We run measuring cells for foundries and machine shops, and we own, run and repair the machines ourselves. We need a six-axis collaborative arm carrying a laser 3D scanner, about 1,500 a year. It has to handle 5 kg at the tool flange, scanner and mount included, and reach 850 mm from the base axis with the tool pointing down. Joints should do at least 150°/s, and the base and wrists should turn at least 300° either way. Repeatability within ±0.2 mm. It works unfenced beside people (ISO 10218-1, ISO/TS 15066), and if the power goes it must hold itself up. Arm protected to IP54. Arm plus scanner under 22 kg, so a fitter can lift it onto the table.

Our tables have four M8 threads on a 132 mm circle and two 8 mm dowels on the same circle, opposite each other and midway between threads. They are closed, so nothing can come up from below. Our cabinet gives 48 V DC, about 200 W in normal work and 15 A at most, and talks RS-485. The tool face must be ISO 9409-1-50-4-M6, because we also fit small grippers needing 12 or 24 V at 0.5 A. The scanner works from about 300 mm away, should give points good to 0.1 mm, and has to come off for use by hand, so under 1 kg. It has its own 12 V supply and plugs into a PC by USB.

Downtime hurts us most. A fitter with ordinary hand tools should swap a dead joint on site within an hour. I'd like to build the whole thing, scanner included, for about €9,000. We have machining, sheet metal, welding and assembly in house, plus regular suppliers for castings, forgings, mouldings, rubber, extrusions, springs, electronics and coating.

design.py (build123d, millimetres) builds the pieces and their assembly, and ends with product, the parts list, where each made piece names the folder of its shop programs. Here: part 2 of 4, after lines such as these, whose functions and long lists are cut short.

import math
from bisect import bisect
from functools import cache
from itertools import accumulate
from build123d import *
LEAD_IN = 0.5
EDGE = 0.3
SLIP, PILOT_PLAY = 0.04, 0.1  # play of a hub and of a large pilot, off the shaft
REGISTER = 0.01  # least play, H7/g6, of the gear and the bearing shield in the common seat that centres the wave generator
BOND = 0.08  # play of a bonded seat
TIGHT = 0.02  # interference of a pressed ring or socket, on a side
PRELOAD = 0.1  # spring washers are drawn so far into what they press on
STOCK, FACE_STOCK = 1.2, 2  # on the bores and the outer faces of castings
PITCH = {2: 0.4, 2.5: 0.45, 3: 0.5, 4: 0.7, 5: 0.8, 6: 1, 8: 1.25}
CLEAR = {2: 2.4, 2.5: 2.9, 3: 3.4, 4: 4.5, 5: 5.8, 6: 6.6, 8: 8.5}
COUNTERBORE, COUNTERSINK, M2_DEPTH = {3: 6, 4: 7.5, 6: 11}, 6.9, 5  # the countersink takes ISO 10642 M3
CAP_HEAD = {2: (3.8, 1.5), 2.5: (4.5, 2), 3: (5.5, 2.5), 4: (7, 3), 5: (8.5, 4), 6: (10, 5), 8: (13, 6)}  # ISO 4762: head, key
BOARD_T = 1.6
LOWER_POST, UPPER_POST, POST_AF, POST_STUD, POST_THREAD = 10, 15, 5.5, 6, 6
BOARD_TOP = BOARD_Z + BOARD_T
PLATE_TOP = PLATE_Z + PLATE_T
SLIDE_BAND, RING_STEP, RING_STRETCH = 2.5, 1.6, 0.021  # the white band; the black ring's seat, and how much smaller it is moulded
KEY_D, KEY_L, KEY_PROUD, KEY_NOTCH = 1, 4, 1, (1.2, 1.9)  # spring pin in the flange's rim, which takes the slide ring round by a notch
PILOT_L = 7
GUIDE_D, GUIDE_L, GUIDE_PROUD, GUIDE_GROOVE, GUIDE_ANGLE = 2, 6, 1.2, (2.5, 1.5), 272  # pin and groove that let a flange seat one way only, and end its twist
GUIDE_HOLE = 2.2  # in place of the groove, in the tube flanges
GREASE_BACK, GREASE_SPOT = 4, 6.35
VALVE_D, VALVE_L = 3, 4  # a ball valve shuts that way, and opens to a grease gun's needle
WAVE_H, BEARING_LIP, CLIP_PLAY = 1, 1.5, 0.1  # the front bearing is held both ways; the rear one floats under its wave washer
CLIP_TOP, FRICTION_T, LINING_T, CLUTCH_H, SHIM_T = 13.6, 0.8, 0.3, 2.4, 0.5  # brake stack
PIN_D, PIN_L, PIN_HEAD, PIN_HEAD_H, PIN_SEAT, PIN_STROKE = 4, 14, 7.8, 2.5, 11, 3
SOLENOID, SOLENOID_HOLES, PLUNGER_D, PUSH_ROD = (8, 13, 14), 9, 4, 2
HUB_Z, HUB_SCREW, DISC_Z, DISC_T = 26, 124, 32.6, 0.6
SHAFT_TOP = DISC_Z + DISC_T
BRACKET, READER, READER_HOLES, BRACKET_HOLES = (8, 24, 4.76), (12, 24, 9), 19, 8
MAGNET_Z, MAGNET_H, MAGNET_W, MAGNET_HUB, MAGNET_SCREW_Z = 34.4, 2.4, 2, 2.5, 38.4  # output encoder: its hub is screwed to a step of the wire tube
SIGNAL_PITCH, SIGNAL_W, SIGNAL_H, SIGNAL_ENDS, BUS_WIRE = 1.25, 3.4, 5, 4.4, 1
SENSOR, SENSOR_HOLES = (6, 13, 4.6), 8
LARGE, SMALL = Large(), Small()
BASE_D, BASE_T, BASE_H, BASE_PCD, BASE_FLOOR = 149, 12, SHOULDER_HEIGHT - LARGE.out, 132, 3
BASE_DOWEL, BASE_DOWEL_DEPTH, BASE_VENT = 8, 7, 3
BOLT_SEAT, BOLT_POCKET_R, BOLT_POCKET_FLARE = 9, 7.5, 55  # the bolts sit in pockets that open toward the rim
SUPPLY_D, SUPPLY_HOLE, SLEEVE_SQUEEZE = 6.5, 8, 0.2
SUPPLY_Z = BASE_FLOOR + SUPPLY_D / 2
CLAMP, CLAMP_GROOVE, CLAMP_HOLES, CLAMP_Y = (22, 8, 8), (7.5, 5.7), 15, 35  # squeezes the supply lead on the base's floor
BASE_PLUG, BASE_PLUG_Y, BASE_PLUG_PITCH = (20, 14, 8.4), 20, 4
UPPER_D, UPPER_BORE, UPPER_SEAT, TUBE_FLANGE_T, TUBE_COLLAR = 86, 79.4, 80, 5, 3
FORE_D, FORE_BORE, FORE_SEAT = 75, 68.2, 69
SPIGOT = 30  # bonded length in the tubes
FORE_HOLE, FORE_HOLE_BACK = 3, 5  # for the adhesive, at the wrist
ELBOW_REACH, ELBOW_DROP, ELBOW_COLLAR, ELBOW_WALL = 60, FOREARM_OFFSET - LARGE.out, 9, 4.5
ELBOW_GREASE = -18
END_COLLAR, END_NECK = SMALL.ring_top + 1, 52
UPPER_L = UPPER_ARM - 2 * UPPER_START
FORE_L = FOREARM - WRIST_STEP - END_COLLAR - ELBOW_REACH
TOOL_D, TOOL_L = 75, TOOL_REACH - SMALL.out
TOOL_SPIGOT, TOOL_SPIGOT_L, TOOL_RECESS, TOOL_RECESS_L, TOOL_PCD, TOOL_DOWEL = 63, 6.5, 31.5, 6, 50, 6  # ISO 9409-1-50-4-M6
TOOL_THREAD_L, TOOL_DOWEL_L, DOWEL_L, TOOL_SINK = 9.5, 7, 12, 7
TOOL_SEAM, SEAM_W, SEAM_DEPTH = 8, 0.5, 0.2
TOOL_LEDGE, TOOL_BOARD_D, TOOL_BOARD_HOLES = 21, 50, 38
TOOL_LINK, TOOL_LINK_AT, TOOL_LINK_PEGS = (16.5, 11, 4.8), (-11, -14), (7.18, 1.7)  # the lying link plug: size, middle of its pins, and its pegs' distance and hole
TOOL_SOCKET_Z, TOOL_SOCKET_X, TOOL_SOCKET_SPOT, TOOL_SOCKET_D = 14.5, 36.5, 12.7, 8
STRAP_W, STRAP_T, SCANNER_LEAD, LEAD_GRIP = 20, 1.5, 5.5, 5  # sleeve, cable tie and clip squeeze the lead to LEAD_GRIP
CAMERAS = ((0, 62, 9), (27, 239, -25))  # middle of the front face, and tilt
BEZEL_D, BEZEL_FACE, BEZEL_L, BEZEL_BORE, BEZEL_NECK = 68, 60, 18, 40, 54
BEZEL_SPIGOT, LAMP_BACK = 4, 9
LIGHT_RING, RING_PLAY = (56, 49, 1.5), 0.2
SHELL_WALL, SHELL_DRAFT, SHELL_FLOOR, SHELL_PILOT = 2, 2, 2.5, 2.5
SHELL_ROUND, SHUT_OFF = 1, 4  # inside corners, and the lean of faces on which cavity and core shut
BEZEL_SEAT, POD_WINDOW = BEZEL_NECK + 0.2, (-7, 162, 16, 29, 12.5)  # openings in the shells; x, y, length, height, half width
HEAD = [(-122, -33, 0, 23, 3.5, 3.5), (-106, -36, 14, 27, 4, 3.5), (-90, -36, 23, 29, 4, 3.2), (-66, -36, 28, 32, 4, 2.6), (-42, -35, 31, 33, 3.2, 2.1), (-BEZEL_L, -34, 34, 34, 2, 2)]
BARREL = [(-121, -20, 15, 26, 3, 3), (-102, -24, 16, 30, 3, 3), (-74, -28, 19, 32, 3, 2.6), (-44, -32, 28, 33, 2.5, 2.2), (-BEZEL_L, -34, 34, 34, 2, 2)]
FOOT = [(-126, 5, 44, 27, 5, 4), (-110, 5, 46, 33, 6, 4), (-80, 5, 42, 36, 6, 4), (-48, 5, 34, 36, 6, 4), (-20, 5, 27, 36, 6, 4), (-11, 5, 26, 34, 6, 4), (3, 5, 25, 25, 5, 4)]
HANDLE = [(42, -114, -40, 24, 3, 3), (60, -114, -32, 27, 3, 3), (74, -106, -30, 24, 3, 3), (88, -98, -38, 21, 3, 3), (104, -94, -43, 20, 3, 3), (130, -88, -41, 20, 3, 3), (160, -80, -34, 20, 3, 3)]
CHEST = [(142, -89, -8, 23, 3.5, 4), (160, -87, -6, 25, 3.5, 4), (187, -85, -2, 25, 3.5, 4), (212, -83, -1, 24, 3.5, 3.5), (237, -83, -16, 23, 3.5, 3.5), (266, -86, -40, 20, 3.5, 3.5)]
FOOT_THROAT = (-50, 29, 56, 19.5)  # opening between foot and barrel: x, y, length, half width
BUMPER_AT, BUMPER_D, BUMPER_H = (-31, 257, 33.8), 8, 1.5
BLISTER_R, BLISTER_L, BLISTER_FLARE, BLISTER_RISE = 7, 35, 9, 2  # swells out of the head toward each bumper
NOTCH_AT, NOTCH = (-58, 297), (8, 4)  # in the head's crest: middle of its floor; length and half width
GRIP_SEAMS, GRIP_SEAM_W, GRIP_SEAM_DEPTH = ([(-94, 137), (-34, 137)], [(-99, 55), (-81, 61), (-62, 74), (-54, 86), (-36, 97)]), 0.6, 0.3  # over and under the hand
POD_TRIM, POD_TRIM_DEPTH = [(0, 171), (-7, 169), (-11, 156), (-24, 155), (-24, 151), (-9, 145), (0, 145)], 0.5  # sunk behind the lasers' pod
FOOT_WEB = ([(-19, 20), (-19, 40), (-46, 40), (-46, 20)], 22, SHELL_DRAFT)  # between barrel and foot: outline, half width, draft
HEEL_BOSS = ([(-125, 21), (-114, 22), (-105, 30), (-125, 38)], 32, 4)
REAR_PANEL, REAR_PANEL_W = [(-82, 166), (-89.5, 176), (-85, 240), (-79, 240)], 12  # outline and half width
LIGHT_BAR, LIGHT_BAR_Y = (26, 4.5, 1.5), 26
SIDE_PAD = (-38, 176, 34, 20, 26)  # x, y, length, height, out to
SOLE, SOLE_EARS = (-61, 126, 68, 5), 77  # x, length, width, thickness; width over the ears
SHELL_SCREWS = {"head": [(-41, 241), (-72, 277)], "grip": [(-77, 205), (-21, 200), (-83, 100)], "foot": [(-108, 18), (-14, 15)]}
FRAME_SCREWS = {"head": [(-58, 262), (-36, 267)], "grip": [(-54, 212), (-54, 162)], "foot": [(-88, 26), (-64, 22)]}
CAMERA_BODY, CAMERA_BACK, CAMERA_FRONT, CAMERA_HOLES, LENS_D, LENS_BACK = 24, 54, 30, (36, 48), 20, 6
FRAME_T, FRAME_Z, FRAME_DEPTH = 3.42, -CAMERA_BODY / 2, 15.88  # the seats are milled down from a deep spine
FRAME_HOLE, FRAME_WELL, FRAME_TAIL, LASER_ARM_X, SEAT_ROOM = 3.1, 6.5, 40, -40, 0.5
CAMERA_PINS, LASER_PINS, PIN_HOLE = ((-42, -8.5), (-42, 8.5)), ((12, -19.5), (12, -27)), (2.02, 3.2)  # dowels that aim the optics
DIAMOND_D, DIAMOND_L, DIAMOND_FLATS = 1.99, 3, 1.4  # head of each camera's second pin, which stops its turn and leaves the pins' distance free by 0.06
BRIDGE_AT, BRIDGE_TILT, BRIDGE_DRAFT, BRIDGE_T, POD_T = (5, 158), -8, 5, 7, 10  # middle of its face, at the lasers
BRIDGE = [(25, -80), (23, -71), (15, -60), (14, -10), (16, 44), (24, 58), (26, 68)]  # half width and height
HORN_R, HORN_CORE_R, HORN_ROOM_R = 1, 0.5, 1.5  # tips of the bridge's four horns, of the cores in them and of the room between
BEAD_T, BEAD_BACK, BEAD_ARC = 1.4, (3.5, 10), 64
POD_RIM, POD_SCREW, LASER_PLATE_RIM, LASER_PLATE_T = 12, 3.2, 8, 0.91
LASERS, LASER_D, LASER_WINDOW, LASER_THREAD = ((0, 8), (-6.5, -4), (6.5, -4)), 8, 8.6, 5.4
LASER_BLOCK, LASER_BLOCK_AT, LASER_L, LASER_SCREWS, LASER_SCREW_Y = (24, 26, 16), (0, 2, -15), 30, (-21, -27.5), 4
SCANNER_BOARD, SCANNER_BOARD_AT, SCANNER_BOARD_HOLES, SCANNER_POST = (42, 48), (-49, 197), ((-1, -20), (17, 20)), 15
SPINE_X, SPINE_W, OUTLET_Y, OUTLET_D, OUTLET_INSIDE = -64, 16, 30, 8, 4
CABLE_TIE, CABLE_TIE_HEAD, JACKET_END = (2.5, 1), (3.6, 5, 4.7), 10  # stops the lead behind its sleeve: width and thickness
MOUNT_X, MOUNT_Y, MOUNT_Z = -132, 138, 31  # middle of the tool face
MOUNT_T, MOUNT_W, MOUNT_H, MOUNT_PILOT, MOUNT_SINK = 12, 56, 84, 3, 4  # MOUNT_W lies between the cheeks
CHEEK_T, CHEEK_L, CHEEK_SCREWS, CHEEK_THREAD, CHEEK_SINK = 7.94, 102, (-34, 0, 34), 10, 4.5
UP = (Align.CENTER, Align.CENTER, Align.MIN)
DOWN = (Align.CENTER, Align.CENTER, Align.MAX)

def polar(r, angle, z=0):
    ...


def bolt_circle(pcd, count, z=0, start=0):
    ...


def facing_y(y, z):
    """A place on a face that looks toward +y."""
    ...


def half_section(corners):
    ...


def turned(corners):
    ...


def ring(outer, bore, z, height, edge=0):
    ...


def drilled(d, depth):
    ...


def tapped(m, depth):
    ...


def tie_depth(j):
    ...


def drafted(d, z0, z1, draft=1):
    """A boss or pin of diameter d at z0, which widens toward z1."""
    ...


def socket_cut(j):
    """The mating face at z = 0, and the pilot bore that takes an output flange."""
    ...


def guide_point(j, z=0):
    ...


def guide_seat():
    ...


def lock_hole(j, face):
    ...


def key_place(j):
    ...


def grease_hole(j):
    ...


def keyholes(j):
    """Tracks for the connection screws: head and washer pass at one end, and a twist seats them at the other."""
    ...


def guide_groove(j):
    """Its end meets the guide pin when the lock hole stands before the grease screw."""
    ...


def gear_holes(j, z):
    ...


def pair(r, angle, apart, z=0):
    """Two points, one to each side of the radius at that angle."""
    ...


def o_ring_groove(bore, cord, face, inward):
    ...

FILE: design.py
def flexspline(j):
    cup, brim, outer = j.flex_d / 2, j.rigid_d / 2 + 2, (j.gear_d - REGISTER) / 2
    with BuildPart() as hat:
        revolve(half_section([(cup - 0.6, j.cam_z), (cup, j.cam_z), (cup, j.brim_z), (outer, j.brim_z), (outer, j.shield_z, EDGE), (brim, j.shield_z), (brim, j.brim_z + 0.6), (cup - 0.6, j.brim_z + 0.6)]), Axis.Z)
        add(o_ring_groove(*j.brim_ring, j.shield_z, -1), mode=Mode.SUBTRACT)
        with Locations(*gear_holes(j, j.shield_z)):
            Hole((j.screw + 0.5) / 2)
    return hat.part


def hub_screw_hole(j, z):
    with BuildPart() as hole:
        with Locations(Plane.YZ * Pos(0, z)):
            Cylinder(1.5, j.end_d / 2 + 5, align=UP)
    return hole.part


def wave_generator(j):
    """Its hub clamps the front bearing against the shaft's shoulder, and its hard, ground nose runs in the lip seal."""
    bore, cam, top, neck = j.end_d / 2, j.flex_d / 2 - 0.7, j.cam_z + j.cam_h, j.ring_d / 2 - 0.1
    nose, way_, tip, floor = j.seal[0] / 2, j.tube_d / 2 + EDGE, j.seal_z + LEAD_IN, j.shaft_z - LEAD_IN
    with BuildPart() as generator:  # the oval and its thin bearing are drawn round
        revolve(half_section([(way_, tip), (nose, tip, EDGE), (nose, j.cam_z), (cam, j.cam_z, EDGE), (cam, top, EDGE), (bore + 4, top), (bore + 4, j.land_z), (neck, j.land_z),
                              (neck, j.front_bearing), (bore, j.front_bearing, EDGE), (bore, floor), (way_, floor)]), Axis.Z)
        with Locations((0, 0, floor)), GridLocations(j.flats + SLIP + 1, 0, 2, 1):  # flats in the bore
            Box(1, j.end_d / 2, j.land_z - j.shaft_z, align=UP)
    return generator.part


def stator(j):
    with BuildPart() as stack:
        add(ring(j.stator_d - SLIP, j.gap_d, j.stack_z, j.stack))
        with Locations((0, 0, j.stack_z)):
            with PolarLocations(j.gap_d / 2, 18):
                Box(2.4, 1.2, j.stack, align=UP, mode=Mode.SUBTRACT)
    return stack.part


def windings(j):
    with BuildPart() as coils:
        for z, end in ((j.stack_z - j.winding, j.stack_z - j.winding), (j.stack_top, j.stack_top + j.winding)):
            add(ring(j.stator_d - 3.2, j.gap_d + 2.6, z, j.winding, 1))
            with Locations((0, 0, end)):
                with PolarLocations((j.stator_d + j.gap_d) / 4, 18, 10):
                    Box(12, 0.8, j.winding * 1.5, mode=Mode.SUBTRACT)
    return coils.part


def rotor(j):
    with BuildPart() as magnets:
        add(ring(j.gap_d - 1.2, j.rotor_bore, j.stack_z - 2, j.stack + 4, 0.2))
        with Locations((0, 0, j.stack_z - 2)):
            with PolarLocations(j.gap_d / 2 - 0.6, 16):
                Box(4, 0.5, j.stack + 4, align=UP, mode=Mode.SUBTRACT)
    return magnets.part


def ball_track(j, gap):
    """The line between a ball bearing's rings, upward; the balls are drawn as a rib."""
    r, middle = j.ring_d / 2 + gap, j.bearing_w / 2
    return [(r, middle - 1.2), (r - 0.6, middle - 0.5), (r - 0.6, middle + 0.5), (r, middle + 1.2)]


def bearing_inner(j):
    bore, outer, w = j.shaft_d / 2, j.ring_d / 2, j.bearing_w
    return turned([(bore, 0, EDGE), (outer, 0, EDGE), *ball_track(j, 0), (outer, w, EDGE), (bore, w, EDGE)])


def bearing_outer(j):
    bore, land, outer, w = j.ring_d / 2 + 0.05, j.bearing_d / 2 - 1.6, j.bearing_d / 2, j.bearing_w
    return turned([(bore, EDGE), (land, EDGE), (land, 0), (outer, 0, EDGE), (outer, w, EDGE), (land, w), (land, w - EDGE), (bore, w - EDGE), *ball_track(j, 0.05)[::-1]])


def circlip(j):
    with BuildPart() as clip:  # DIN 471
        with BuildSketch():
            with Locations((-0.5, 0)):
                Circle(j.groove_d / 2 + 2.2)
            with Locations((j.groove_d / 2 + 1.4, 0)):
                RectangleRounded(4.6, 9, 1.5)
            Circle(j.groove_d / 2, mode=Mode.SUBTRACT)
            with Locations((j.groove_d / 2 + 1.7, 0)):
                Rectangle(8, 1.2, mode=Mode.SUBTRACT)
                with Locations((0, -2.5), (0, 2.5)):
                    Circle(0.85, mode=Mode.SUBTRACT)
        extrude(amount=j.clip_t)
    return clip.part


def bore_circlip(j):
    t, groove = j.bore_clip
    with BuildPart() as clip:  # DIN 472
        with BuildSketch():
            Circle(groove / 2)
            with Locations((0.4, 0)):
                Circle(groove / 2 - 2 * t, mode=Mode.SUBTRACT)
            with Locations(*pair(groove / 2 - 1.8 * t, 0, 7)):
                Circle(1.3 * t)
                Circle(0.6 * t, mode=Mode.SUBTRACT)
            with Locations((groove / 2, 0)):
                Rectangle(10, 5, mode=Mode.SUBTRACT)
            Circle(groove / 2, mode=Mode.INTERSECT)
        extrude(amount=t)
    return clip.part


def wave_washer(outer, bore, height, t):
    wave = (height - t) / 2 + PRELOAD
    rims = [Edge.make_spline([polar(d / 2, a, (height - t) / 2 + wave * math.cos(math.radians(3 * a))) for a in range(0, 360, 15)], periodic=True) for d in (bore, outer)]
    with BuildPart() as washer:
        extrude(Face.make_surface_from_curves(*rims), amount=t, dir=(0, 0, 1))
    return washer.part


def bearing_spring(j):
    return wave_washer(j.bearing_d - 0.4, j.bearing_d - 4, WAVE_H, j.wave_t)


def clutch_spring(j):
    return wave_washer(j.spring_d, j.shaft_d + 0.2, CLUTCH_H, j.spring_t)  # its nested turns are drawn as one


def friction_disc(j):
    """Steel that turns with the shaft by its two flats, under a lining that faces the brake wheel."""
    with BuildPart() as disc:
        with BuildSketch():
            Circle(j.lining_d / 2)
        extrude(amount=FRICTION_T)
        with BuildSketch():
            Circle((j.shaft_d + PILOT_PLAY) / 2)
            Rectangle(j.flats + PILOT_PLAY, j.lining_d, mode=Mode.INTERSECT)
        extrude(amount=FRICTION_T, mode=Mode.SUBTRACT)
        with Locations((0, 0, FRICTION_T)):
            Cylinder(j.shaft_d / 2 + 0.5, LINING_T, align=DOWN, mode=Mode.SUBTRACT)
    return disc.part


def shaft_seal(j):
    """Sits in the output flange with its lip toward the gear, and keeps the grease out of the hollow shaft."""
    lip, outer, w = j.seal[0] / 2 - 0.2, j.seal[1] / 2 + 0.1, j.seal[2]
    return turned([(lip + 0.7, 0), (outer, 0, EDGE), (outer, w), (outer - 0.7, w), (outer - 0.7, 0.9), (lip + 1.1, 0.9), (lip + 0.7, w - 0.3), (lip + 0.4, w - 0.3), (lip, w - 0.8)])


def make_grease_valve():
    r = (VALVE_D + TIGHT) / 2
    with BuildPart() as valve:  # sleeve, ball and spring are drawn as one
        revolve(half_section([(0, -VALVE_L), (r, -VALVE_L, LEAD_IN), (r, 0), (r / 2, 0), (0, -r / 2)]), Axis.Z)
        with Locations((0, 0, -0.7 * r)):
            Sphere(0.65 * r)
    return valve.part


def magnet_ring(j):
    bore, hub, track = j.tube_end / 2, j.magnet_hub / 2, MAGNET_Z + MAGNET_H
    with BuildPart() as poles:
        revolve(half_section([(bore, MAGNET_Z), (hub + MAGNET_W, MAGNET_Z), (hub + MAGNET_W, track), (hub, track), (hub, PLATE_TOP, EDGE), (bore, PLATE_TOP)]), Axis.Z)
        with Locations(Plane.YZ * Pos(0, MAGNET_SCREW_Z)):
            Cylinder(1, hub + 1, align=UP, mode=Mode.SUBTRACT)
    return poles.part


def code_wheel(j):
    bore = j.end_d / 2
    with BuildPart() as wheel:
        revolve(half_section([(bore, HUB_Z, 0.15), (bore + 3.5, HUB_Z), (bore + 3.5, DISC_Z), (j.disc_d / 2, DISC_Z), (j.disc_d / 2, SHAFT_TOP), (bore, SHAFT_TOP)]), Axis.Z)
        add(Rot(0, 0, HUB_SCREW) * hub_screw_hole(j, HUB_Z + 3.5), mode=Mode.SUBTRACT)
    return wheel.part


def make_encoder_reader():
    with BuildPart() as reader:  # its fork looks toward -x
        with Locations((BRACKET[0] / 2 - READER[0] / 2 + 1, 0, 0)):
            Box(READER[0], 13, READER[2], align=UP)
        with BuildSketch():
            SlotOverall(READER[1], 6, rotation=90)
            with Locations(*pair(0, 0, READER_HOLES)):
                Circle(1.1, mode=Mode.SUBTRACT)
        extrude(amount=2)
        with Locations((-9, 0, DISC_Z + DISC_T / 2 - BOARD_TOP - BRACKET[2])):
            Box(10, 14, 1.8, mode=Mode.SUBTRACT)
    return reader.part


def make_output_sensor():
    with BuildPart() as sensor:
        Box(*SENSOR, align=DOWN)
        with Locations(*pair(0, 0, SENSOR_HOLES)):
            Hole(1)
    return sensor.part


def make_solenoid():
    with BuildPart() as frame:
        Box(*SOLENOID, align=UP)
        with Locations((0, 0, 5)):
            Box(SOLENOID[0], SOLENOID[1] - 2, SOLENOID[2] - 6, align=UP, mode=Mode.SUBTRACT)
            Cylinder(SOLENOID[0] / 2 - 0.1, SOLENOID[2] - 6, align=UP)  # coil
        with Locations((0, 0, 3)):
            Cylinder(PLUNGER_D / 2 + 0.05, SOLENOID[2] - 4, align=UP, mode=Mode.SUBTRACT)
        Hole(PUSH_ROD / 2 + 0.1)
        with Locations(*pair(0, 0, SOLENOID_HOLES)):
            Cylinder(1, 5, align=UP, mode=Mode.SUBTRACT)
    return frame.part


def make_solenoid_plunger():
    tip, top = PIN_SEAT + PIN_HEAD_H - BOARD_TOP, SOLENOID[2] - 1 - PIN_STROKE
    return turned([(0, tip), (PUSH_ROD / 2, tip), (PUSH_ROD / 2, 3), (PLUNGER_D / 2, 3), (PLUNGER_D / 2, top), (PUSH_ROD / 2, top), (PUSH_ROD / 2, SOLENOID[2] + 0.5), (0, SOLENOID[2] + 0.5)])


def plug(poles, pitch=SIGNAL_PITCH, width=SIGNAL_W, height=SIGNAL_H, ends=SIGNAL_ENDS):
    """A keyed wire-to-board plug in its header."""
    with BuildPart() as body:
        Box(width, (poles - 1) * pitch + ends, height * 0.7, align=UP)
        Box(width - 1.6, (poles - 1) * pitch + ends - 1.4, height, align=UP)
        with Locations((0.5 - width / 2, 0, 0)):
            Box(1, pitch, height - 0.5, align=UP)  # key
    return body.part


def power_plug(j, poles):
    return plug(poles, j.plug_pitch, j.plug_w, j.plug_h, j.plug_ends)


# ================================================================ fasteners
def key_socket(af, z):
    with BuildSketch(Plane.XY.offset(z)) as socket:
        RegularPolygon(af / 2, 6, major_radius=False)
    return socket.sketch


def shank(m, length):
    return [(0, -length), (m / 2, -length, 0.12 * m), (m / 2, 0)]


def cap_screw(m, length):
    head, key = CAP_HEAD[m]
    with BuildPart() as screw:  # ISO 4762
        revolve(half_section([*shank(m, length), (head / 2, 0), (head / 2, m, m / 10), (0, m)]), Axis.Z)
        extrude(key_socket(key, m), amount=-0.55 * m, mode=Mode.SUBTRACT)
    return screw.part


def button_screw(m, length):
    with BuildPart() as screw:  # ISO 7380
        revolve(half_section([*shank(m, length), (0.95 * m, 0), (0.95 * m, 0.1 * m), (0.75 * m, 0.36 * m), (0.42 * m, 0.55 * m), (0, 0.55 * m)]), Axis.Z)
        extrude(key_socket(m / 2 + 0.5, 0.55 * m), amount=-0.35 * m, mode=Mode.SUBTRACT)
    return screw.part


def sunk_screw(m, length):
    with BuildPart() as screw:  # ISO 10642
        revolve(half_section([*shank(m, length)[:2], (m / 2, -0.62 * m), (1.12 * m, 0), (0, 0)]), Axis.Z)
        extrude(key_socket(m / 2 + 0.5, 0), amount=-0.4 * m, mode=Mode.SUBTRACT)
    return screw.part


def tie_screw(j):
    (washer, t), af = j.washer, CAP_HEAD[j.screw][0]
    with BuildPart() as screw:  # ISO 4017, with a captive washer to ISO 10644
        revolve(half_section([*shank(j.screw, j.tie_l - t), (washer / 2, 0), (washer / 2, t), (0, t)]), Axis.Z)
        extrude(key_socket(af, t), amount=0.8 * j.screw - 0.4)
    return screw.part


def set_screw(m, length, key):
    with BuildPart() as screw:  # ISO 4026
        revolve(half_section([*shank(m, length), (0, 0)]), Axis.Z)
        extrude(key_socket(key, 0), amount=-0.4 * m, mode=Mode.SUBTRACT)
    return screw.part


def dowel(d, length):
    r = (d + 0.01) / 2  # ISO 2338, m6
    return turned([(0, 0), (r, 0, d / 12), (r, length, d / 12), (0, length)])


def make_diamond_pin():
    neck = GUIDE_L - DIAMOND_L
    with BuildPart() as pin:
        revolve(half_section([(0, neck), (DIAMOND_D / 2, neck), (DIAMOND_D / 2, GUIDE_L, GUIDE_D / 12), (0, GUIDE_L)]), Axis.Z)
        for angle in (60, 120, 240, 300):
            split(bisect_by=Plane(polar(DIAMOND_FLATS / 2, angle), z_dir=polar(1, angle)), keep=Keep.BOTTOM)
        add(dowel(GUIDE_D, neck))
    return pin.part


def make_key_pin():
    with BuildPart() as pin:  # ISO 8752, as it sits in its hole
        add(ring(KEY_D + TIGHT, 0.6 * KEY_D, -KEY_L, KEY_L))
        Box(KEY_D, 0.15 * KEY_D, KEY_L, align=(Align.MIN, Align.CENTER, Align.MAX), rotation=(0, 0, 90), mode=Mode.SUBTRACT)
    return pin.part


def make_shell_screw():
    with BuildPart() as screw:  # thread-forming, 2.9 x 9.5
        revolve(half_section([(0, -9.5), (0.3, -9.5), (1.45, -7.2), (1.45, 0), (2.75, 0), (2.75, 2.4, 0.95), (0, 2.4)]), Axis.Z)
        extrude(key_socket(2.2, 2.4), amount=-1.3, mode=Mode.SUBTRACT)
    return screw.part


def standoff(length, m=3, af=POST_AF, stud=POST_STUD, depth=POST_THREAD):
    with BuildPart() as post:
        Cylinder(0.59 * af, length, align=UP)
        chamfer(post.edges().filter_by(GeomType.CIRCLE), 0.08 * af)
        with BuildSketch():
            RegularPolygon(af / 2, 6, major_radius=False, rotation=30)
        extrude(amount=length, mode=Mode.INTERSECT)
        with Locations((0, 0, length)):
            Cylinder(m / 2, depth, align=DOWN, mode=Mode.SUBTRACT)
        Cylinder(m / 2 - 0.65 * PITCH[m], 1.5 * PITCH[m], align=DOWN)  # undercut
        with Locations((0, 0, -1.5 * PITCH[m])):
            Cylinder(m / 2, stud - 1.5 * PITCH[m], align=DOWN)
        chamfer(post.edges().group_by(Axis.Z)[0], 0.6 * PITCH[m])
    return post.part


# ================================================================ base, upper arm, forearm, tool flange
def tie_holes(j, z=0):
    return bolt_circle(j.tie_pcd, j.ties, z, j.port_start)


def base_profile():
    bore = LARGE.pilot_d / 2
    return [(0, 0), (BASE_D / 2, 0, LEAD_IN), (BASE_D / 2, BASE_T, 1), (LARGE.port_r, BASE_T), (LARGE.port_r, BASE_H, EDGE), (bore, BASE_H, LEAD_IN), (bore, BASE_FLOOR), (0, BASE_FLOOR)]


def bolt_pocket():
    """Round behind the bolt, with flanks that run out past the rim."""
    apex = Vector(BASE_PCD / 2 - BOLT_POCKET_R / math.sin(math.radians(BOLT_POCKET_FLARE)), 0)
    with BuildSketch() as pocket:
        Polygon(apex, *(apex + polar(BASE_PCD / 3, side * BOLT_POCKET_FLARE) for side in (-1, 1)), align=None)
        fillet(pocket.vertices(), BOLT_POCKET_R)
    return Pos(0, 0, BOLT_SEAT) * Rot(0, 0, 45) * pocket.sketch


def make_base_plate():
    with BuildPart() as base:
        revolve(half_section(base_profile()), Axis.Z)
        for angle in range(0, 360, 90):
            extrude(Rot(0, 0, angle) * bolt_pocket(), amount=BASE_T - BOLT_SEAT, mode=Mode.SUBTRACT)
        with Locations(*bolt_circle(BASE_PCD, 4, BOLT_SEAT, 45)):
            Hole(CLEAR[8] / 2)
        with Locations(*bolt_circle(BASE_PCD, 2, BASE_T)):
            Hole(BASE_VENT / 2)
        with Locations(*bolt_circle(BASE_PCD, 2)):  # dowel seats
            Cylinder(BASE_DOWEL / 2, BASE_DOWEL_DEPTH, align=UP, mode=Mode.SUBTRACT)
        with Locations(*tie_holes(LARGE, BASE_H)):
            add(tapped(LARGE.screw, tie_depth(LARGE)), mode=Mode.SUBTRACT)
        with Locations(guide_point(LARGE, BASE_H)):
            add(guide_seat(), mode=Mode.SUBTRACT)
        with Locations(*[Location(p, (180, 0, 0)) for p in pair(CLAMP_Y, 90, CLAMP_HOLES)]):
            CounterSinkHole(CLEAR[3] / 2, COUNTERSINK / 2, counter_sink_angle=90)
        with Locations(facing_y(BASE_D / 2, SUPPLY_Z)):
            add(drilled(SUPPLY_HOLE, (BASE_D - LARGE.pilot_d) / 2 + 1), mode=Mode.SUBTRACT)
        with Locations(facing_y(LARGE.port_r - LEAD_IN, BASE_H - GREASE_BACK)):
            add(grease_hole(LARGE), mode=Mode.SUBTRACT)
    return base.part


def make_base_bolt():
    return cap_screw(8, BOLT_SEAT)  # ISO 4762 M8 x 25; the 16 mm that screw into the table are left off


def make_cable_clamp():
    with BuildPart() as clamp:
        Box(*CLAMP, align=UP)
        Box(CLAMP_GROOVE[0], CLAMP[1], CLAMP_GROOVE[1], align=UP, mode=Mode.SUBTRACT)
        with Locations(*pair(0, 90, CLAMP_HOLES)):
            Hole(1.5)
    return clamp.part


def make_supply_sleeve():
    bore, seat = SUPPLY_D / 2, SUPPLY_HOLE / 2 + SLEEVE_SQUEEZE
    return turned([(bore, -12), (seat, -12, EDGE), (seat, 0), (SUPPLY_Z - 0.3, 0), (SUPPLY_Z - 0.3, 6), (seat, 24), (bore, 24)])


def make_base_plug():
    with BuildPart() as body:
        Box(*BASE_PLUG, align=UP)
        with Locations((0, 0, BASE_PLUG[2])):
            Box(5, BASE_PLUG[1] - 6, 1, align=UP)  # latch
    return body.part


def tube_profile(d, bore, seat, length):
    deep = SPIGOT + 1
    return [(seat / 2, 0, LEAD_IN), (d / 2, 0), (d / 2, length), (seat / 2, length, LEAD_IN), (seat / 2, length - deep), (bore / 2, length - deep), (bore / 2, deep), (seat / 2, deep)]


def make_upper_arm_tube():
    return turned(tube_profile(UPPER_D, UPPER_BORE, UPPER_SEAT, UPPER_L))


def make_forearm_tube():
    with BuildPart() as tube:
        revolve(half_section(tube_profile(FORE_D, FORE_BORE, FORE_SEAT, FORE_L)), Axis.Z)
        with Locations(facing_y(FORE_D / 2, FORE_L - FORE_HOLE_BACK)):
            Hole(FORE_HOLE / 2, FORE_D - FORE_SEAT)
    return tube.part


def tube_flange_profile():
    j, collar = LARGE, TUBE_FLANGE_T + TUBE_COLLAR
    pilot, spigot = (j.pilot_d - PILOT_PLAY) / 2, (UPPER_SEAT - BOND) / 2
    return [(UPPER_SEAT / 2 - 3, -PILOT_L, LEAD_IN), (pilot, -PILOT_L, LEAD_IN), (pilot, 0), (j.port_r, 0, EDGE), (j.port_r, TUBE_FLANGE_T, 1), (UPPER_D / 2, TUBE_FLANGE_T, 2), (UPPER_D / 2, collar),
            (spigot, collar), (spigot, collar + SPIGOT, LEAD_IN), (UPPER_SEAT / 2 - 3, collar + SPIGOT, LEAD_IN)]


def make_tube_flange():
    with BuildPart() as flange:
        revolve(half_section(tube_flange_profile()), Axis.Z)
        with Locations(*tie_holes(LARGE, TUBE_FLANGE_T)):
            Hole(CLEAR[LARGE.screw] / 2)
        with Locations(Location(guide_point(LARGE), (180, 0, 0))):
            add(drilled(GUIDE_HOLE, GUIDE_GROOVE[1]), mode=Mode.SUBTRACT)
        add(lock_hole(LARGE, 0), mode=Mode.SUBTRACT)
    return flange.part


def elbow_bend(wall):
    """Round sections that fan about the throat and narrow from the joint's collar to the forearm's."""
    wide, narrow, end, pull = LARGE.port_r - wall, FORE_D / 2 - wall, ELBOW_REACH - 1 - wall, 0.54
    rails = []
    for x, z in ((wide, narrow - ELBOW_DROP), (-wide, -narrow - ELBOW_DROP)):  # throat and back
        a, b = Vector(x, 0, -ELBOW_COLLAR), Vector(end, 0, z)
        rails.append([a, a + Vector(0, 0, pull * (z - a.Z)), b - Vector(pull * (end - x), 0, 0), b])
    skin = []
    for rail in rails:
        for side in (1, -1):
            flanks = [Vector(0, side * r, 0) for r in (wide, wide, narrow, narrow)]
            net = [[p, p + flank, (throat + back) / 2 + flank] for p, flank, throat, back in zip(rail, flanks, *rails)]
            skin.append(Face.make_bezier_surface(net, [[1, math.sqrt(0.5), 1]] * 4))
    mouths = [Face(Wire.make_circle(wide, Plane.XY.offset(-ELBOW_COLLAR))), Face(Wire.make_circle(narrow, Plane((end, 0, -ELBOW_DROP), (0, 1, 0), (1, 0, 0))))]
    return Solid(Shell(skin + mouths)).fix()


ELBOW_END = Plane.YZ.offset(ELBOW_REACH).location * Pos(0, -ELBOW_DROP)
ELBOW_SOCKET = Rot(0, 0, ELBOW_GREASE - 90)


@cache
def elbow_outside():
    with BuildPart() as outside:
        add(elbow_bend(0))
        with Locations((0, 0, -ELBOW_COLLAR)):
            Cylinder(LARGE.port_r, ELBOW_COLLAR + FACE_STOCK, align=UP)
        with Locations(ELBOW_END):
            add(turned([(0, -1), (FORE_D / 2, -1), (FORE_D / 2, STOCK), (FORE_SEAT / 2 + STOCK, STOCK), (FORE_SEAT / 2 + STOCK, SPIGOT + FACE_STOCK), (0, SPIGOT + FACE_STOCK)]))
    return outside.part


@cache
def elbow_room():
    j = LARGE
    with BuildPart() as room:
        add(elbow_bend(ELBOW_WALL))
        add(turned([(j.pilot_d / 2 - 3, 0), (j.r, 0), (j.r, -ELBOW_COLLAR - 6), (j.pilot_d / 2 - 3, -ELBOW_COLLAR - 2)]), mode=Mode.SUBTRACT)  # ring for the screws
        with Locations(ELBOW_END * Pos(0, 0, -8)):
            Cylinder(FORE_SEAT / 2 - ELBOW_WALL, SPIGOT + 28, align=UP)
        with Locations((0, 0, 20)):
            Cylinder(j.pilot_d / 2 - STOCK, ELBOW_COLLAR + 26, align=DOWN)
    return room.part


def make_elbow_bend():
    j = LARGE
    with BuildPart() as bend:
        add(elbow_outside())
        add(elbow_room(), mode=Mode.SUBTRACT)
        add(socket_cut(j), mode=Mode.SUBTRACT)
        with Locations(*tie_holes(j)):
            add(tapped(j.screw, tie_depth(j)), mode=Mode.SUBTRACT)
        with Locations(ELBOW_SOCKET * Pos(guide_point(j))):
            add(guide_seat(), mode=Mode.SUBTRACT)
        spigot = (FORE_SEAT - BOND) / 2
        with Locations(ELBOW_END):
            add(turned([(0, SPIGOT), (spigot, SPIGOT, LEAD_IN), (spigot, 0), (spigot + 6, 0), (spigot + 6, SPIGOT + 5), (0, SPIGOT + 5)]), mode=Mode.SUBTRACT)
        with Locations(ELBOW_SOCKET * facing_y(j.port_r - LEAD_IN, -GREASE_BACK)):
            add(grease_hole(j), mode=Mode.SUBTRACT)
    return bend.part


def forearm_end_profile():
    j = SMALL
    pilot, lip, spigot, bore = (j.pilot_d - PILOT_PLAY) / 2, j.r - RING_STEP, (FORE_SEAT - BOND) / 2, END_NECK / 2 - 5
    return [(bore, j.pilot_face, LEAD_IN), (pilot, j.pilot_face, LEAD_IN), (pilot, -j.out), (j.flange_r, -j.out, EDGE), (j.flange_r, j.mouth), (lip, j.mouth), (lip, j.ring_top), (FORE_D / 2, j.ring_top),
            (FORE_D / 2, END_COLLAR), (spigot, END_COLLAR), (spigot, END_COLLAR + SPIGOT, LEAD_IN), (spigot - 2.5, END_COLLAR + SPIGOT, LEAD_IN), (spigot - 2.5, END_COLLAR + 1), (bore, END_COLLAR + 1, LEAD_IN)]


def make_forearm_end():
    j = SMALL
    with BuildPart() as end:
        revolve(half_section(forearm_end_profile()), Axis.Z)
        add(ring(j.d, END_NECK, j.rim_top, j.mouth - j.rim_top), mode=Mode.SUBTRACT)  # room for the screw heads
        extrude(keyholes(j), amount=j.rim_t, dir=(0, 0, 1), mode=Mode.SUBTRACT)
        extrude(guide_groove(j), amount=GUIDE_GROOVE[1], dir=(0, 0, 1), mode=Mode.SUBTRACT)
        add(lock_hole(j, -j.out), mode=Mode.SUBTRACT)
        add(key_place(j) * drilled(KEY_D, KEY_L), mode=Mode.SUBTRACT)
    return end.part


def tool_flange_profile():
    bore, step = SMALL.pilot_d / 2, TOOL_SPIGOT_L - TOOL_L
    return [(0, TOOL_RECESS_L - TOOL_L), (TOOL_RECESS / 2, TOOL_RECESS_L - TOOL_L), (TOOL_RECESS / 2, -TOOL_L, LEAD_IN), (TOOL_SPIGOT / 2, -TOOL_L, LEAD_IN), (TOOL_SPIGOT / 2, step), (TOOL_D / 2, step, 1),
            (TOOL_D / 2, 0, EDGE), (bore, 0, LEAD_IN), (bore, -TOOL_LEDGE), (0, -TOOL_LEDGE)]


def make_tool_flange():
    j = SMALL
    with BuildPart() as flange:
        revolve(half_section(tool_flange_profile()), Axis.Z)
        add(ring(TOOL_D + 1, TOOL_D - 2 * SEAM_DEPTH, -TOOL_SEAM, SEAM_W), mode=Mode.SUBTRACT)
        with Locations(*tie_holes(j)):
            add(tapped(j.screw, tie_depth(j)), mode=Mode.SUBTRACT)
        with Locations(guide_point(j)):
            add(guide_seat(), mode=Mode.SUBTRACT)
        with Locations(*bolt_circle(TOOL_BOARD_HOLES, 2, -TOOL_LEDGE)):
            add(tapped(2, M2_DEPTH), mode=Mode.SUBTRACT)
        with Locations(*[Location(p, (180, 0, 0)) for p in bolt_circle(TOOL_PCD, 4, -TOOL_L, 45)]):
            add(tapped(6, TOOL_THREAD_L), mode=Mode.SUBTRACT)
        with Locations((0, TOOL_PCD / 2, -TOOL_L)):
            Cylinder(TOOL_DOWEL / 2, TOOL_DOWEL_L, align=UP, mode=Mode.SUBTRACT)
        with Locations(*bolt_circle(TOOL_PCD, 4, -TOOL_L, 45), (0, TOOL_PCD / 2, -TOOL_L)):
            Cone(TOOL_SINK / 2, TOOL_SINK / 2 - 1, 1, align=UP, mode=Mode.SUBTRACT)
        with Locations(facing_y(TOOL_SOCKET_X, -TOOL_SOCKET_Z)):
            Box(30, TOOL_SOCKET_SPOT, 3, align=UP, mode=Mode.SUBTRACT)
            Cylinder(TOOL_SOCKET_D / 2, TOOL_SOCKET_X - j.pilot_d / 2 + 2, align=DOWN, mode=Mode.SUBTRACT)
        with Locations(facing_y(TOOL_D / 2 - LEAD_IN, -GREASE_BACK)):
            add(grease_hole(j), mode=Mode.SUBTRACT)
    return flange.part


def make_tool_board():
    with BuildPart() as board:
        Cylinder(TOOL_BOARD_D / 2, BOARD_T, align=UP)
        with Locations(*bolt_circle(TOOL_BOARD_HOLES, 2, BOARD_T)):
            Hole(1.1)
        with Locations(TOOL_LINK_AT):
            with GridLocations(0, SMALL.plug_pitch, 1, 4):
                Hole(SMALL.plug_hole / 2)
            with Locations(*pair(TOOL_LINK_PEGS[0], 0, 3 * SMALL.plug_pitch)):
                Hole(TOOL_LINK_PEGS[1] / 2)
    return board.part


def make_tool_link_plug():
    """A latching plug in its right-angle header; the pins stand at the origin, and the wires leave toward +x."""
    length, width, height = TOOL_LINK
    with BuildPart() as body:
        with Locations((length / 2 - 1, 0)):
            Box(length, width, height, align=UP)
        with Locations((length - 6, 0, height)):
            Box(8, SMALL.plug_pitch, 1.8, align=UP)  # latch
    return body.part


def make_tool_socket():
    with BuildPart() as socket:  # IEC 61076-2-104, M8 with eight pins
        revolve(half_section([(0, -8), (TOOL_SOCKET_D / 2 + TIGHT, -8, LEAD_IN), (TOOL_SOCKET_D / 2 + TIGHT, 0), (5, 0), (5, 1.5), (4, 1.5), (4, 7.5, LEAD_IN), (2.9, 7.5), (2.9, 2), (0, 2)]), Axis.Z)
        with Locations((0, 0, 2), *bolt_circle(3.6, 7, 2)):
            Cylinder(0.3, 4.5, align=UP)
    return socket.part


def strap(d):
    """Hook and loop tape round a tube, and over the lead that lies on its +x side."""
    lead = d / 2 + SCANNER_LEAD / 2 + 0.3
    with BuildPart() as band:
        with BuildSketch():
            for grow, mode in ((STRAP_T, Mode.ADD), (0, Mode.SUBTRACT)):
                big, small = d / 2 - 0.02 + grow, SCANNER_LEAD / 2 + 0.3 + grow
                turn = math.degrees(math.acos((big - small) / lead))
                Circle(big, mode=mode)
                Polygon(polar(big, -turn), Vector(lead, 0) + polar(small, -turn), Vector(lead, 0) + polar(small, turn), polar(big, turn), align=None, mode=mode)
                with Locations((lead, 0)):
                    Circle(small, mode=mode)
        extrude(amount=STRAP_W / 2, both=True)
    return band.part

# ================================================================ scanner: lofted bodies, as halves on the +z side
def arch(x, y0, y1, high, n0, n1, low, rake):
    """Half a section across x, from the parting at z = low up to high. It leans in by the draft, and along x by rake."""
    y, half = (y0 + y1) / 2, (y1 - y0) / 2
    lean = math.tan(math.radians(SHELL_DRAFT)) * (high - low)
    fine = []
    for k in range(201):
        t, power = k * math.pi / 200, 2 / (n1 if k < 100 else n0)
        rise = math.sin(t) ** power if 0 < k < 200 else 0
        z = low + (high - low) * rise
        fine.append(Vector(x + rake * z, y + (half - lean * rise) * math.copysign(abs(math.cos(t)) ** power, math.cos(t)), z))
    run = [0, *accumulate((b - a).length for a, b in zip(fine, fine[1:]))]
    spots = [(bisect(run, s := run[-1] * k / 12) - 1, s) for k in range(1, 12)]
    points = [fine[0], *(fine[i] + (fine[i + 1] - fine[i]) * ((s - run[i]) / (run[i + 1] - run[i])) for i, s in spots), fine[-1]]
    ways = [Vector(way * rake * (high - low), -lean, way * (high - low)).normalized() * (run[-1] / 12) for way in (1, -1)]
    return Wire([Edge.make_spline(points, ways, parameters=list(range(13)), scale=False), Edge.make_line(fine[-1], fine[0])])


def even(rows, count=22):
    """Rows at even steps, on curves that pass through the given ones without overshooting."""
    steps = [math.hypot(b[0] - a[0], max(abs(v - u) for u, v in zip(a[1:4], b[1:4]))) for a, b in zip(rows, rows[1:])]
    rates = [[(v - u) / h for u, v in zip(a, b)] for a, b, h in zip(rows, rows[1:], steps)]
    slopes = [rates[0], *([2 * p * q / (p + q) if p * q > 0 else 0 for p, q in zip(a, b)] for a, b in zip(rates, rates[1:])), rates[-1]]
    out = []
    for i in range(count):
        s, k = i * sum(steps) / (count - 1), 0
        while k < len(steps) - 1 and s > steps[k]:
            s, k = s - steps[k], k + 1
        t, h = s / steps[k], steps[k]
        out.append([(1 + 2 * t) * (1 - t) ** 2 * a + t * (1 - t) ** 2 * h * p + t * t * (3 - 2 * t) * b + t * t * (t - 1) * h * q for a, b, p, q in zip(rows[k], rows[k + 1], slopes[k], slopes[k + 1])])
    return out


def half_body(rows, wall, edges, place):
    """A smooth half body through the rows, with its ends rounded by edges. With a wall it is the room inside."""
    def grade(k, i):
        a, b = rows[max(k - 1, 0)], rows[min(k + 1, len(rows) - 1)]
        return wall * math.hypot(1, (b[i] - a[i]) / (b[0] - a[0]))

    laid = [(r[0], r[1] + grade(k, 1), r[2] - grade(k, 2), r[3] - grade(k, 3), *r[4:]) for k, r in enumerate(rows)]
    for way, edge in zip((1, -1), edges):
        (x, y0, y1, high, *full), *rest = laid[::way]
        r = max(edge - wall, 0)
        turns = [(r * (1 - math.cos(t)), r * (1 - math.sin(t))) for t in map(math.radians, (20, 38, 55, 72, 90) if r else (90,))]
        laid = ([(x + way * (wall + along - turns[0][0]), y0 + less, y1 - less, high - less, *full) for along, less in turns] + rest)[::way]
    laid = even(laid)
    rake = math.tan(math.radians(1))
    return place * Solid.make_loft([arch(*r, -1 if wall else 0, rake * (1 - 2 * k / (len(laid) - 1))) for k, r in enumerate(laid)])


LOWER_CAMERA, UPPER_CAMERA = CAMERA_PLACES = [Pos(x, y) * Rot(0, 0, tilt) for x, y, tilt in CAMERAS]
FORWARD = Rot(0, 90, 0)
BRIDGE_PLACE = Pos(*BRIDGE_AT) * Rot(0, 0, BRIDGE_TILT) * FORWARD
OUTLET = Pos(FOOT[0][0], OUTLET_Y) * Rot(0, -90, 180)


def upright(rows):
    return [(y, -front, -back, high, n1, n0) for y, back, front, high, n0, n1 in rows]


@cache
def scanner_body(which, wall=0, blended=False):
    lofts = {"head": [(HEAD, (7, 0), UPPER_CAMERA)],
             "grip": [(upright(CHEST), (7, 0), Rot(0, 0, 90)), (upright(HANDLE), (0, 0), Rot(0, 0, 90))],
             "foot": [(FOOT, (4, 4), Location()), (BARREL, (7, 0), LOWER_CAMERA)]}[which]
    with BuildPart() as body:
        for rows, edges, place in lofts:
            add(half_body(rows, wall, edges, place))
        if blended:
            fillet(body.edges(Select.NEW).sort_by(SortBy.LENGTH)[-2:], SHELL_ROUND)
    return body.part


def window(x, y, length, height, depth, draft=SHELL_DRAFT):
    """A drafted opening that starts at the parting."""
    with BuildPart() as opening:
        with BuildSketch(Plane.XY.offset(-1)):
            with Locations((x, y)):
                Rectangle(length, height)
        extrude(amount=depth + 1, taper=draft)
    return opening.part


def screw_boss(z):
    return turned([(SHELL_PILOT / 2, z), (3, z), (3.4, z + 40), (0, z + 40), (0, z + 25.5), (SHELL_PILOT / 2 - 0.24, z + 25.5)])


@cache
def blister():
    """A drop of the head's own skin, tipped outward about its front end."""
    place, foot, slope = Pos(*BUMPER_AT) * Rot(0, 0, CAMERAS[1][2]), 14, 20
    with BuildPart() as drop:
        for z in (-foot, 1):
            r = BLISTER_R - z * math.tan(math.radians(slope))
            apex = Vector(-r / math.sin(math.radians(BLISTER_FLARE)), 0)
            with BuildSketch(Plane.XY.offset(z)) as outline:
                Polygon(apex, *(apex + polar(BLISTER_L + 4 - apex.X, side * BLISTER_FLARE) for side in (-1, 1)), align=None)
                fillet(outline.vertices().sort_by(Axis.X)[0], r)
        loft()
        add((place.inverse() * scanner_body("head")).rotate(Axis((BLISTER_L, 0, 0), (0, 1, 0)), BLISTER_RISE), mode=Mode.INTERSECT)
    return place * drop.part


@cache
def grip_seams():
    with BuildPart() as seams:
        for line in GRIP_SEAMS:
            with BuildSketch(Plane.XY.offset(-0.5)):
                Polygon(*((x, y + side * GRIP_SEAM_W / 2) for side in (-1, 1) for x, y in line[::-side]), align=None)
            extrude(amount=30, taper=-1)
        add(half_body(upright(HANDLE), GRIP_SEAM_DEPTH, (0, 0), Rot(0, 0, 90)), mode=Mode.SUBTRACT)
    return seams.part


@cache
def pod_trim():
    with BuildPart() as trim:
        with BuildSketch(Plane.XY.offset(-0.5)):
            Polygon(*POD_TRIM, align=None)
        extrude(amount=30, taper=-1)
        add(half_body(upright(CHEST), POD_TRIM_DEPTH, (7, 0), Rot(0, 0, 90)), mode=Mode.SUBTRACT)
    return trim.part


def swelling(outline, height, draft, wall=0):
    """A drafted block that rises from the parting through a shell's skin. With a wall it is the room inside."""
    with BuildPart() as block:
        with BuildSketch(Plane.XY.offset(-wall / 2)):
            Polygon(*outline, align=None)
            if wall:
                offset(amount=-wall)
        extrude(amount=height - wall / 2, taper=draft)
    return block.part


def foot_swellings(right, wall=0):
    return [swelling(*block, wall) for block in ([FOOT_WEB] if right else [FOOT_WEB, HEEL_BOSS])]


def rear_panel(wall=0):
    with BuildPart() as panel:
        with BuildSketch():
            Polygon(*((x + wall, y) for x, y in REAR_PANEL[::-1]), align=None)
        extrude(amount=REAR_PANEL_W - wall, taper=SHELL_DRAFT)
    return panel.part


def bezel_seat(which):
    return CAMERA_PLACES[which == "head"] * Pos(-BEZEL_L, 0) * FORWARD


def crest_notch():
    with BuildPart() as notch:
        with BuildSketch(Plane.XZ.offset(-NOTCH_AT[1])):
            with Locations((NOTCH_AT[0], 0)):
                Trapezoid(*NOTCH, 50, align=(Align.CENTER, Align.MIN))
        extrude(amount=-3, taper=-SHELL_DRAFT)
    return notch.part


@cache
def shell_outside(which, right):
    with BuildPart() as outside:
        add(scanner_body(which, blended=which == "foot"))
        if which == "grip":
            x, y, length, height, out = SIDE_PAD
            with BuildSketch(Plane.XY.offset(out - 5)):
                with Locations((x, y)):
                    RectangleRounded(length + 3, height + 3, 6, rotation=-8)
            extrude(amount=5, taper=15)
            add(rear_panel())
            add(grip_seams(), mode=Mode.SUBTRACT)
            add(pod_trim(), mode=Mode.SUBTRACT)
        if which == "foot":
            add(foot_swellings(right))
        if which == "head":
            add(blister())
            with Locations(BUMPER_AT):
                add(drafted(BUMPER_D + 1, 0, -2.5, 40))
        if right:
            with Locations(*SHELL_SCREWS[which]):
                add(drafted(6, SHELL_FLOOR, 40), mode=Mode.SUBTRACT)
    return outside.part


@cache
def shell_room(which, right):
    with BuildPart() as room:
        add(scanner_body(which, SHELL_WALL))
        if which == "grip":
            add(rear_panel(SHELL_WALL))
        if which == "foot":
            add(foot_swellings(right, SHELL_WALL))
        with Locations(*SHELL_SCREWS[which]):
            add(drafted(9, 0, 40) if right else screw_boss(0), mode=Mode.SUBTRACT)
            if right:
                add(drafted(3.2, SHELL_FLOOR, -1))
        if not right:
            with Locations(*FRAME_SCREWS[which]):
                add(screw_boss(FRAME_T - FRAME_Z), mode=Mode.SUBTRACT)
        if which == "grip":
            add(window(*POD_WINDOW, SHUT_OFF))
            add(Pos(0, -0.2, -0.1) * scanner_body("head"))
            add(Pos(0, 0.3, -0.1) * scanner_body("foot"))
        else:
            add(window(SPINE_X, 244 if which == "head" else 70, SPINE_W + 6, 26, FRAME_T - FRAME_Z + 1))
            with Locations(bezel_seat(which)):
                Cylinder(BEZEL_SEAT / 2, 8)
        if which == "head":
            add(crest_notch())
        else:
            with Locations(CAMERA_PLACES[which == "grip"] * FORWARD):  # clears the bezel
                back = -BEZEL_L - (which == "grip")
                add(turned([(0, back), (BEZEL_D / 2 + 0.3, back), (BEZEL_FACE / 2 + 0.3, 0), (0, 0)]))
        if which == "foot":
            x, y, length, height = FOOT_THROAT
            with BuildSketch(Plane.XZ.offset(-y)):
                with Locations((x, 0)):
                    Ellipse(length / 2, height)
            extrude(amount=7, both=True)
            with Locations(OUTLET):
                Cylinder(OUTLET_D / 2, 8)
    return room.part


def shell(which, right):
    with BuildPart() as half:
        add(shell_outside(which, right))
        add(shell_room(which, right), mode=Mode.SUBTRACT)
        if not right:
            mirror(about=Plane.XY, mode=Mode.REPLACE)
    return half.part


def make_scanner_sole():
    x, length, width, t = SOLE
    with BuildPart() as sole:
        with BuildSketch():
            RectangleRounded(length, width, 18)
            with GridLocations(length - 44, 0, 2, 1):
                RectangleRounded(16, SOLE_EARS, 3)
        extrude(amount=t)
    return sole.part


def pod_outline(rim, z):
    with BuildSketch(Plane.XY.offset(z)) as outline:
        Polygon(*LASERS, align=None)
        offset(amount=rim)
    return outline.sketch


def strut_outline(inset, tip):
    ends = [(BRIDGE_PLACE.inverse() * camera).position.Y for camera in CAMERA_PLACES]
    with BuildSketch(Plane.XY.offset(-POD_T)) as outline:
        Polygon(*((x - inset, y) for x, y in BRIDGE), *((inset - x, y) for x, y in BRIDGE[::-1]), align=None)
        fillet([v for v in outline.vertices() if round(v.Y) in [y for _, y in BRIDGE[2:5]]], 15)
        with Locations((0, ends[0] - 4), (0, ends[1] + 4)):
            Circle(BEZEL_D / 2 - 1 + inset, mode=Mode.SUBTRACT)
        offset(amount=-tip)
        offset(amount=tip)
    return outline.sketch


@cache
def bridge_outside():
    with BuildPart() as outside:
        extrude(strut_outline(0, HORN_R), amount=BRIDGE_T, taper=BRIDGE_DRAFT)
        extrude(pod_outline(POD_RIM, -POD_T), amount=POD_T, taper=BRIDGE_DRAFT)
        extrude(pod_outline(LASER_PLATE_RIM + 0.2, -1), amount=2, mode=Mode.SUBTRACT)
        add(drafted(4.2, -POD_SCREW, 0), mode=Mode.SUBTRACT)
    return outside.part


def bridge_pocket(outline, depth):
    with BuildPart() as pocket:
        extrude(outline, amount=depth, taper=BRIDGE_DRAFT)
        fillet(pocket.edges().group_by(Axis.Z)[-1], SHELL_ROUND)
    return pocket.part


@cache
def bridge_room():
    with BuildPart() as room:
        add(bridge_pocket(strut_outline(SHELL_WALL, HORN_ROOM_R), BRIDGE_T - SHELL_WALL))
        extrude(strut_outline(SHELL_WALL, HORN_CORE_R), amount=BRIDGE_T - SHELL_WALL - SHELL_ROUND, taper=BRIDGE_DRAFT)
        add(bridge_pocket(pod_outline(POD_RIM - SHELL_WALL, -POD_T), POD_T - 3))
        add(drafted(5.2, -POD_T, 0, 2), mode=Mode.SUBTRACT)
        add(drafted(CLEAR[2], -POD_SCREW, -POD_T))
        with Locations(*LASERS):
            add(drafted(LASER_WINDOW, -1, -3))
    return room.part


def make_scanner_bridge():
    with BuildPart() as bridge:
        add(bridge_outside())
        add(bridge_room(), mode=Mode.SUBTRACT)
    return bridge.part


def make_light_bar():
    with BuildPart() as bar:
        with BuildSketch():
            RectangleRounded(*LIGHT_BAR[:2], 1.5)
        extrude(amount=LIGHT_BAR[2])
    return bar.part


def light_bar_place(side):
    """On the drafted flank of the bridge, level with its rear edge."""
    (x0, y0), (x1, y1) = BRIDGE[3:5]
    along = Vector(side * (x1 - x0), y1 - y0).normalized()
    foot = Vector(side * x0, y0, -POD_T) + along * (LIGHT_BAR_Y - y0)
    return Plane(foot, along * side, along.cross(Vector(0, 0, side))).location * Rot(-BRIDGE_DRAFT, 0, 0) * Pos(0, LIGHT_BAR[1] / 2)


def make_bumper():
    return turned([(0, 0), (BUMPER_D / 2, 0), (BUMPER_D / 2, BUMPER_H, 0.6), (0, BUMPER_H)])


def make_laser_plate():
    with BuildPart() as plate:
        extrude(pod_outline(LASER_PLATE_RIM, 0), amount=LASER_PLATE_T)
        with Locations(*LASERS):
            Hole(LASER_WINDOW / 2)
    return plate.part


def bezel_profile():
    bore, neck, back = BEZEL_BORE / 2, BEZEL_NECK / 2, -BEZEL_L - BEZEL_SPIGOT
    return [(neck - 2, back), (neck, back, LEAD_IN), (neck, -BEZEL_L), (BEZEL_D / 2, -BEZEL_L, EDGE), (BEZEL_FACE / 2, 0, LEAD_IN), (bore, 0, 1), (bore, -LAMP_BACK), (bore - 3, -LAMP_BACK),
            (bore - 3, -LAMP_BACK - 1.5), (neck - 2, -LAMP_BACK - 1.5)]


def make_camera_bezel():
    outer, inner, t = LIGHT_RING
    with BuildPart() as bezel:
        revolve(half_section(bezel_profile()), Axis.Z)
        add(ring(outer + RING_PLAY, inner - RING_PLAY, -t, t), mode=Mode.SUBTRACT)
    return bezel.part


def make_bridge_bead():
    """Adhesive in the gap between a bezel's cone and the bridge, so that the bridge bears a hand at its ends."""
    cone = [(BEZEL_FACE / 2 + back * (BEZEL_D - BEZEL_FACE) / 2 / BEZEL_L, -back) for back in BEAD_BACK]
    with BuildPart() as bead:
        revolve(half_section([*cone, *((r + BEAD_T, z) for r, z in cone[::-1])]), Axis.Z, BEAD_ARC)
    return bead.part


def make_light_ring():
    outer, inner, t = LIGHT_RING
    return ring(outer, inner, 0, t)


def make_led_ring():
    with BuildPart() as lamp:
        add(ring(BEZEL_BORE - BOND, LENS_D + 1.4, -LAMP_BACK, 4, EDGE))
        with Locations(*bolt_circle(30, 8, 4 - LAMP_BACK, 22.5)):
            Cone(1.6, 1, 1, align=UP)
    return lamp.part


def make_camera():
    with BuildPart() as camera:
        with Locations((-(CAMERA_BACK + CAMERA_FRONT) / 2, 0)):
            Box(CAMERA_BACK - CAMERA_FRONT, CAMERA_BODY, CAMERA_BODY)
        chamfer(camera.edges().filter_by(Axis.X), 1)
        with Locations(FORWARD * Pos(0, 0, -CAMERA_FRONT)):
            Cylinder(LENS_D / 2, CAMERA_FRONT - LENS_BACK, align=UP)
        with Locations(*[(-x, 0, FRAME_Z) for x in CAMERA_HOLES]):
            Cylinder(1.5, 6, align=UP, mode=Mode.SUBTRACT)
        with Locations(*[(x, y, FRAME_Z) for x, y in CAMERA_PINS]):
            Cylinder(PIN_HOLE[0] / 2, PIN_HOLE[1], align=UP, mode=Mode.SUBTRACT)
    return camera.part


def make_camera_filter():
    return turned([(0, 0), (LENS_D / 2, 0), (LENS_D / 2, 1), (0, 1)])


def make_laser():
    return turned([(0, -LASER_L), ((LASER_D - BOND) / 2, -LASER_L, EDGE), ((LASER_D - BOND) / 2, 0, EDGE), (2.5, 0), (2, -1), (0, -1)])


def laser_screw_places():
    return [Location((LASER_BLOCK[0] / 2, LASER_SCREW_Y, z), (0, 90, 0)) for z in LASER_SCREWS]


def laser_pin_places():
    return [Location((LASER_BLOCK[0] / 2, y, z), (0, 90, 0)) for y, z in LASER_PINS]


def make_laser_block():
    with BuildPart() as block:
        with Locations(LASER_BLOCK_AT):
            Box(*LASER_BLOCK, align=DOWN)
        with Locations(*[(x, y, LASER_BLOCK_AT[2]) for x, y in LASERS]):
            Hole(LASER_D / 2)
        with Locations((0, 0, LASER_BLOCK_AT[2])):
            add(tapped(2, M2_DEPTH), mode=Mode.SUBTRACT)
        with Locations(*laser_screw_places()):
            add(tapped(3, LASER_THREAD), mode=Mode.SUBTRACT)
        with Locations(*laser_pin_places()):
            Cylinder(PIN_HOLE[0] / 2, PIN_HOLE[1], align=DOWN, mode=Mode.SUBTRACT)
    return block.part


def frame_holes():
    """Clearance holes, and the tapped ones for the board's posts."""
    cameras = [place * Pos(-x, 0) for place in CAMERA_PLACES for x in CAMERA_HOLES]
    clear = [(p.position.X, p.position.Y) for p in (*cameras, *(BRIDGE_PLACE * s for s in laser_screw_places()))]
    return clear, [(SCANNER_BOARD_AT[0] + x, SCANNER_BOARD_AT[1] + y) for x, y in SCANNER_BOARD_HOLES]


def frame_pins():
    pins = [*(place * Pos(p) for place in CAMERA_PLACES for p in CAMERA_PINS), *(BRIDGE_PLACE * p for p in laser_pin_places())]
    return [(p.position.X, p.position.Y) for p in pins]


def frame_outline():
    clear, posts = frame_holes()
    head, grip, foot = FRAME_SCREWS.values()
    bars = [((SPINE_X, foot[1][1]), (SPINE_X, 258)), (foot[0], (SPINE_X, 24)), ((SPINE_X, 51), clear[1]), ((SPINE_X + 2, 261), head[1]), (head[1], clear[3]), ((SPINE_X, 162), clear[5]),
            ((SPINE_X, posts[0][1] - 3), posts[0]), ((SPINE_X, grip[0][1] - 2), posts[1])]
    with BuildSketch() as outline:
        for a, b in bars:
            SlotCenterPoint((Vector(a) + Vector(b)) / 2, b, SPINE_W if a[0] == b[0] else SPINE_W - 2)
        with Locations(*[place * Pos(-(CAMERA_BACK + CAMERA_FRONT) / 2 - 2, 0) for place in CAMERA_PLACES]):
            RectangleRounded(CAMERA_BACK - CAMERA_FRONT + 4, CAMERA_BODY, 2)
        with Locations(Pos(*BRIDGE_AT) * Rot(0, 0, BRIDGE_TILT) * Pos(LASER_BLOCK_AT[2] - LASER_BLOCK[2] / 2, LASER_SCREW_Y + 1)):
            RectangleRounded(LASER_BLOCK[2] - 3, 20, 2)
    return outline.sketch


def frame_seats():
    """What is milled down to the seats' level: the place of each shoulder, with the seat toward its +x, and the seat's length and width."""
    edge, arm = SPINE_X + SPINE_W / 2, FRAME_SCREWS["grip"][1][1]
    return [*((place * Pos(-CAMERA_BACK - SEAT_ROOM, 0), 32, 38) for place in CAMERA_PLACES), (Pos(LASER_ARM_X, arm + 4), 38, 38),
            (Pos(edge + SEAT_ROOM, arm + 39), 38, 64), (Pos(SPINE_X - 12, FRAME_TAIL) * Rot(0, 0, -90), 34, 54)]


def frame_seat(place, length, width):
    with BuildSketch(Plane.XY.offset(FRAME_T)) as seat:
        with Locations(place * Pos(length / 2, 0)):
            RectangleRounded(length, width, 5)
    return seat.sketch


def make_optical_frame():
    clear, posts = frame_holes()
    with BuildPart() as frame:
        extrude(frame_outline(), amount=FRAME_DEPTH)
        for seat in frame_seats():
            extrude(frame_seat(*seat), amount=FRAME_DEPTH, mode=Mode.SUBTRACT)
        for points, d in ((clear, CLEAR[3]), (posts, 2), (frame_pins(), GUIDE_D)):
            with Locations(*points):
                Hole(d / 2)
        with Locations(*[(x, y, FRAME_DEPTH) for points in FRAME_SCREWS.values() for x, y in points]):
            CounterBoreHole(FRAME_HOLE / 2, FRAME_WELL / 2, FRAME_DEPTH - FRAME_T)
    return frame.part


def make_scanner_board():
    with BuildPart() as board:
        with BuildSketch():
            RectangleRounded(*SCANNER_BOARD, 2)
            with Locations(*SCANNER_BOARD_HOLES):
                Circle(1.1, mode=Mode.SUBTRACT)
        extrude(amount=BOARD_T)
    return board.part


def make_scanner_sleeve():
    bore, neck, inner = LEAD_GRIP / 2, OUTLET_D / 2 + 2 * SLEEVE_SQUEEZE, -OUTLET_INSIDE
    return turned([(bore, inner), (neck + 1.5, inner), (neck + 1.5, -SHELL_WALL - 0.2), (neck, -SHELL_WALL - 0.2), (neck, 0.1), (neck + 1.5, 0.1), (neck + 1.5, 5), (neck - 0.5, 18), (bore, 18)])


def make_cable_tie():
    width, t = CABLE_TIE
    with BuildPart() as tie:
        add(ring(LEAD_GRIP + 2 * t, LEAD_GRIP, -width / 2, width))
        with Locations(((LEAD_GRIP + t + CABLE_TIE_HEAD[0]) / 2, 0)):
            Box(*CABLE_TIE_HEAD)
    return tie.part


# ================================================================ scanner bracket
def cheek_screw_places(sides=(-1, 1)):
    return [(MOUNT_Z + side * (MOUNT_W + CHEEK_T) / 2, y, 0) for side in sides for y in CHEEK_SCREWS]


def bracket_outline():
    with BuildSketch() as outline:
        with Locations((MOUNT_Z, 0)):
            RectangleRounded(MOUNT_W + 2 * CHEEK_T + 4, MOUNT_H, 4)
        Circle(TOOL_SPIGOT / 2 + 1)
        fillet([v for v in outline.vertices() if abs(math.hypot(v.X, v.Y) - TOOL_SPIGOT / 2 - 1) < 0.01 and abs(v.Y) > 1], 7)
    return outline.sketch
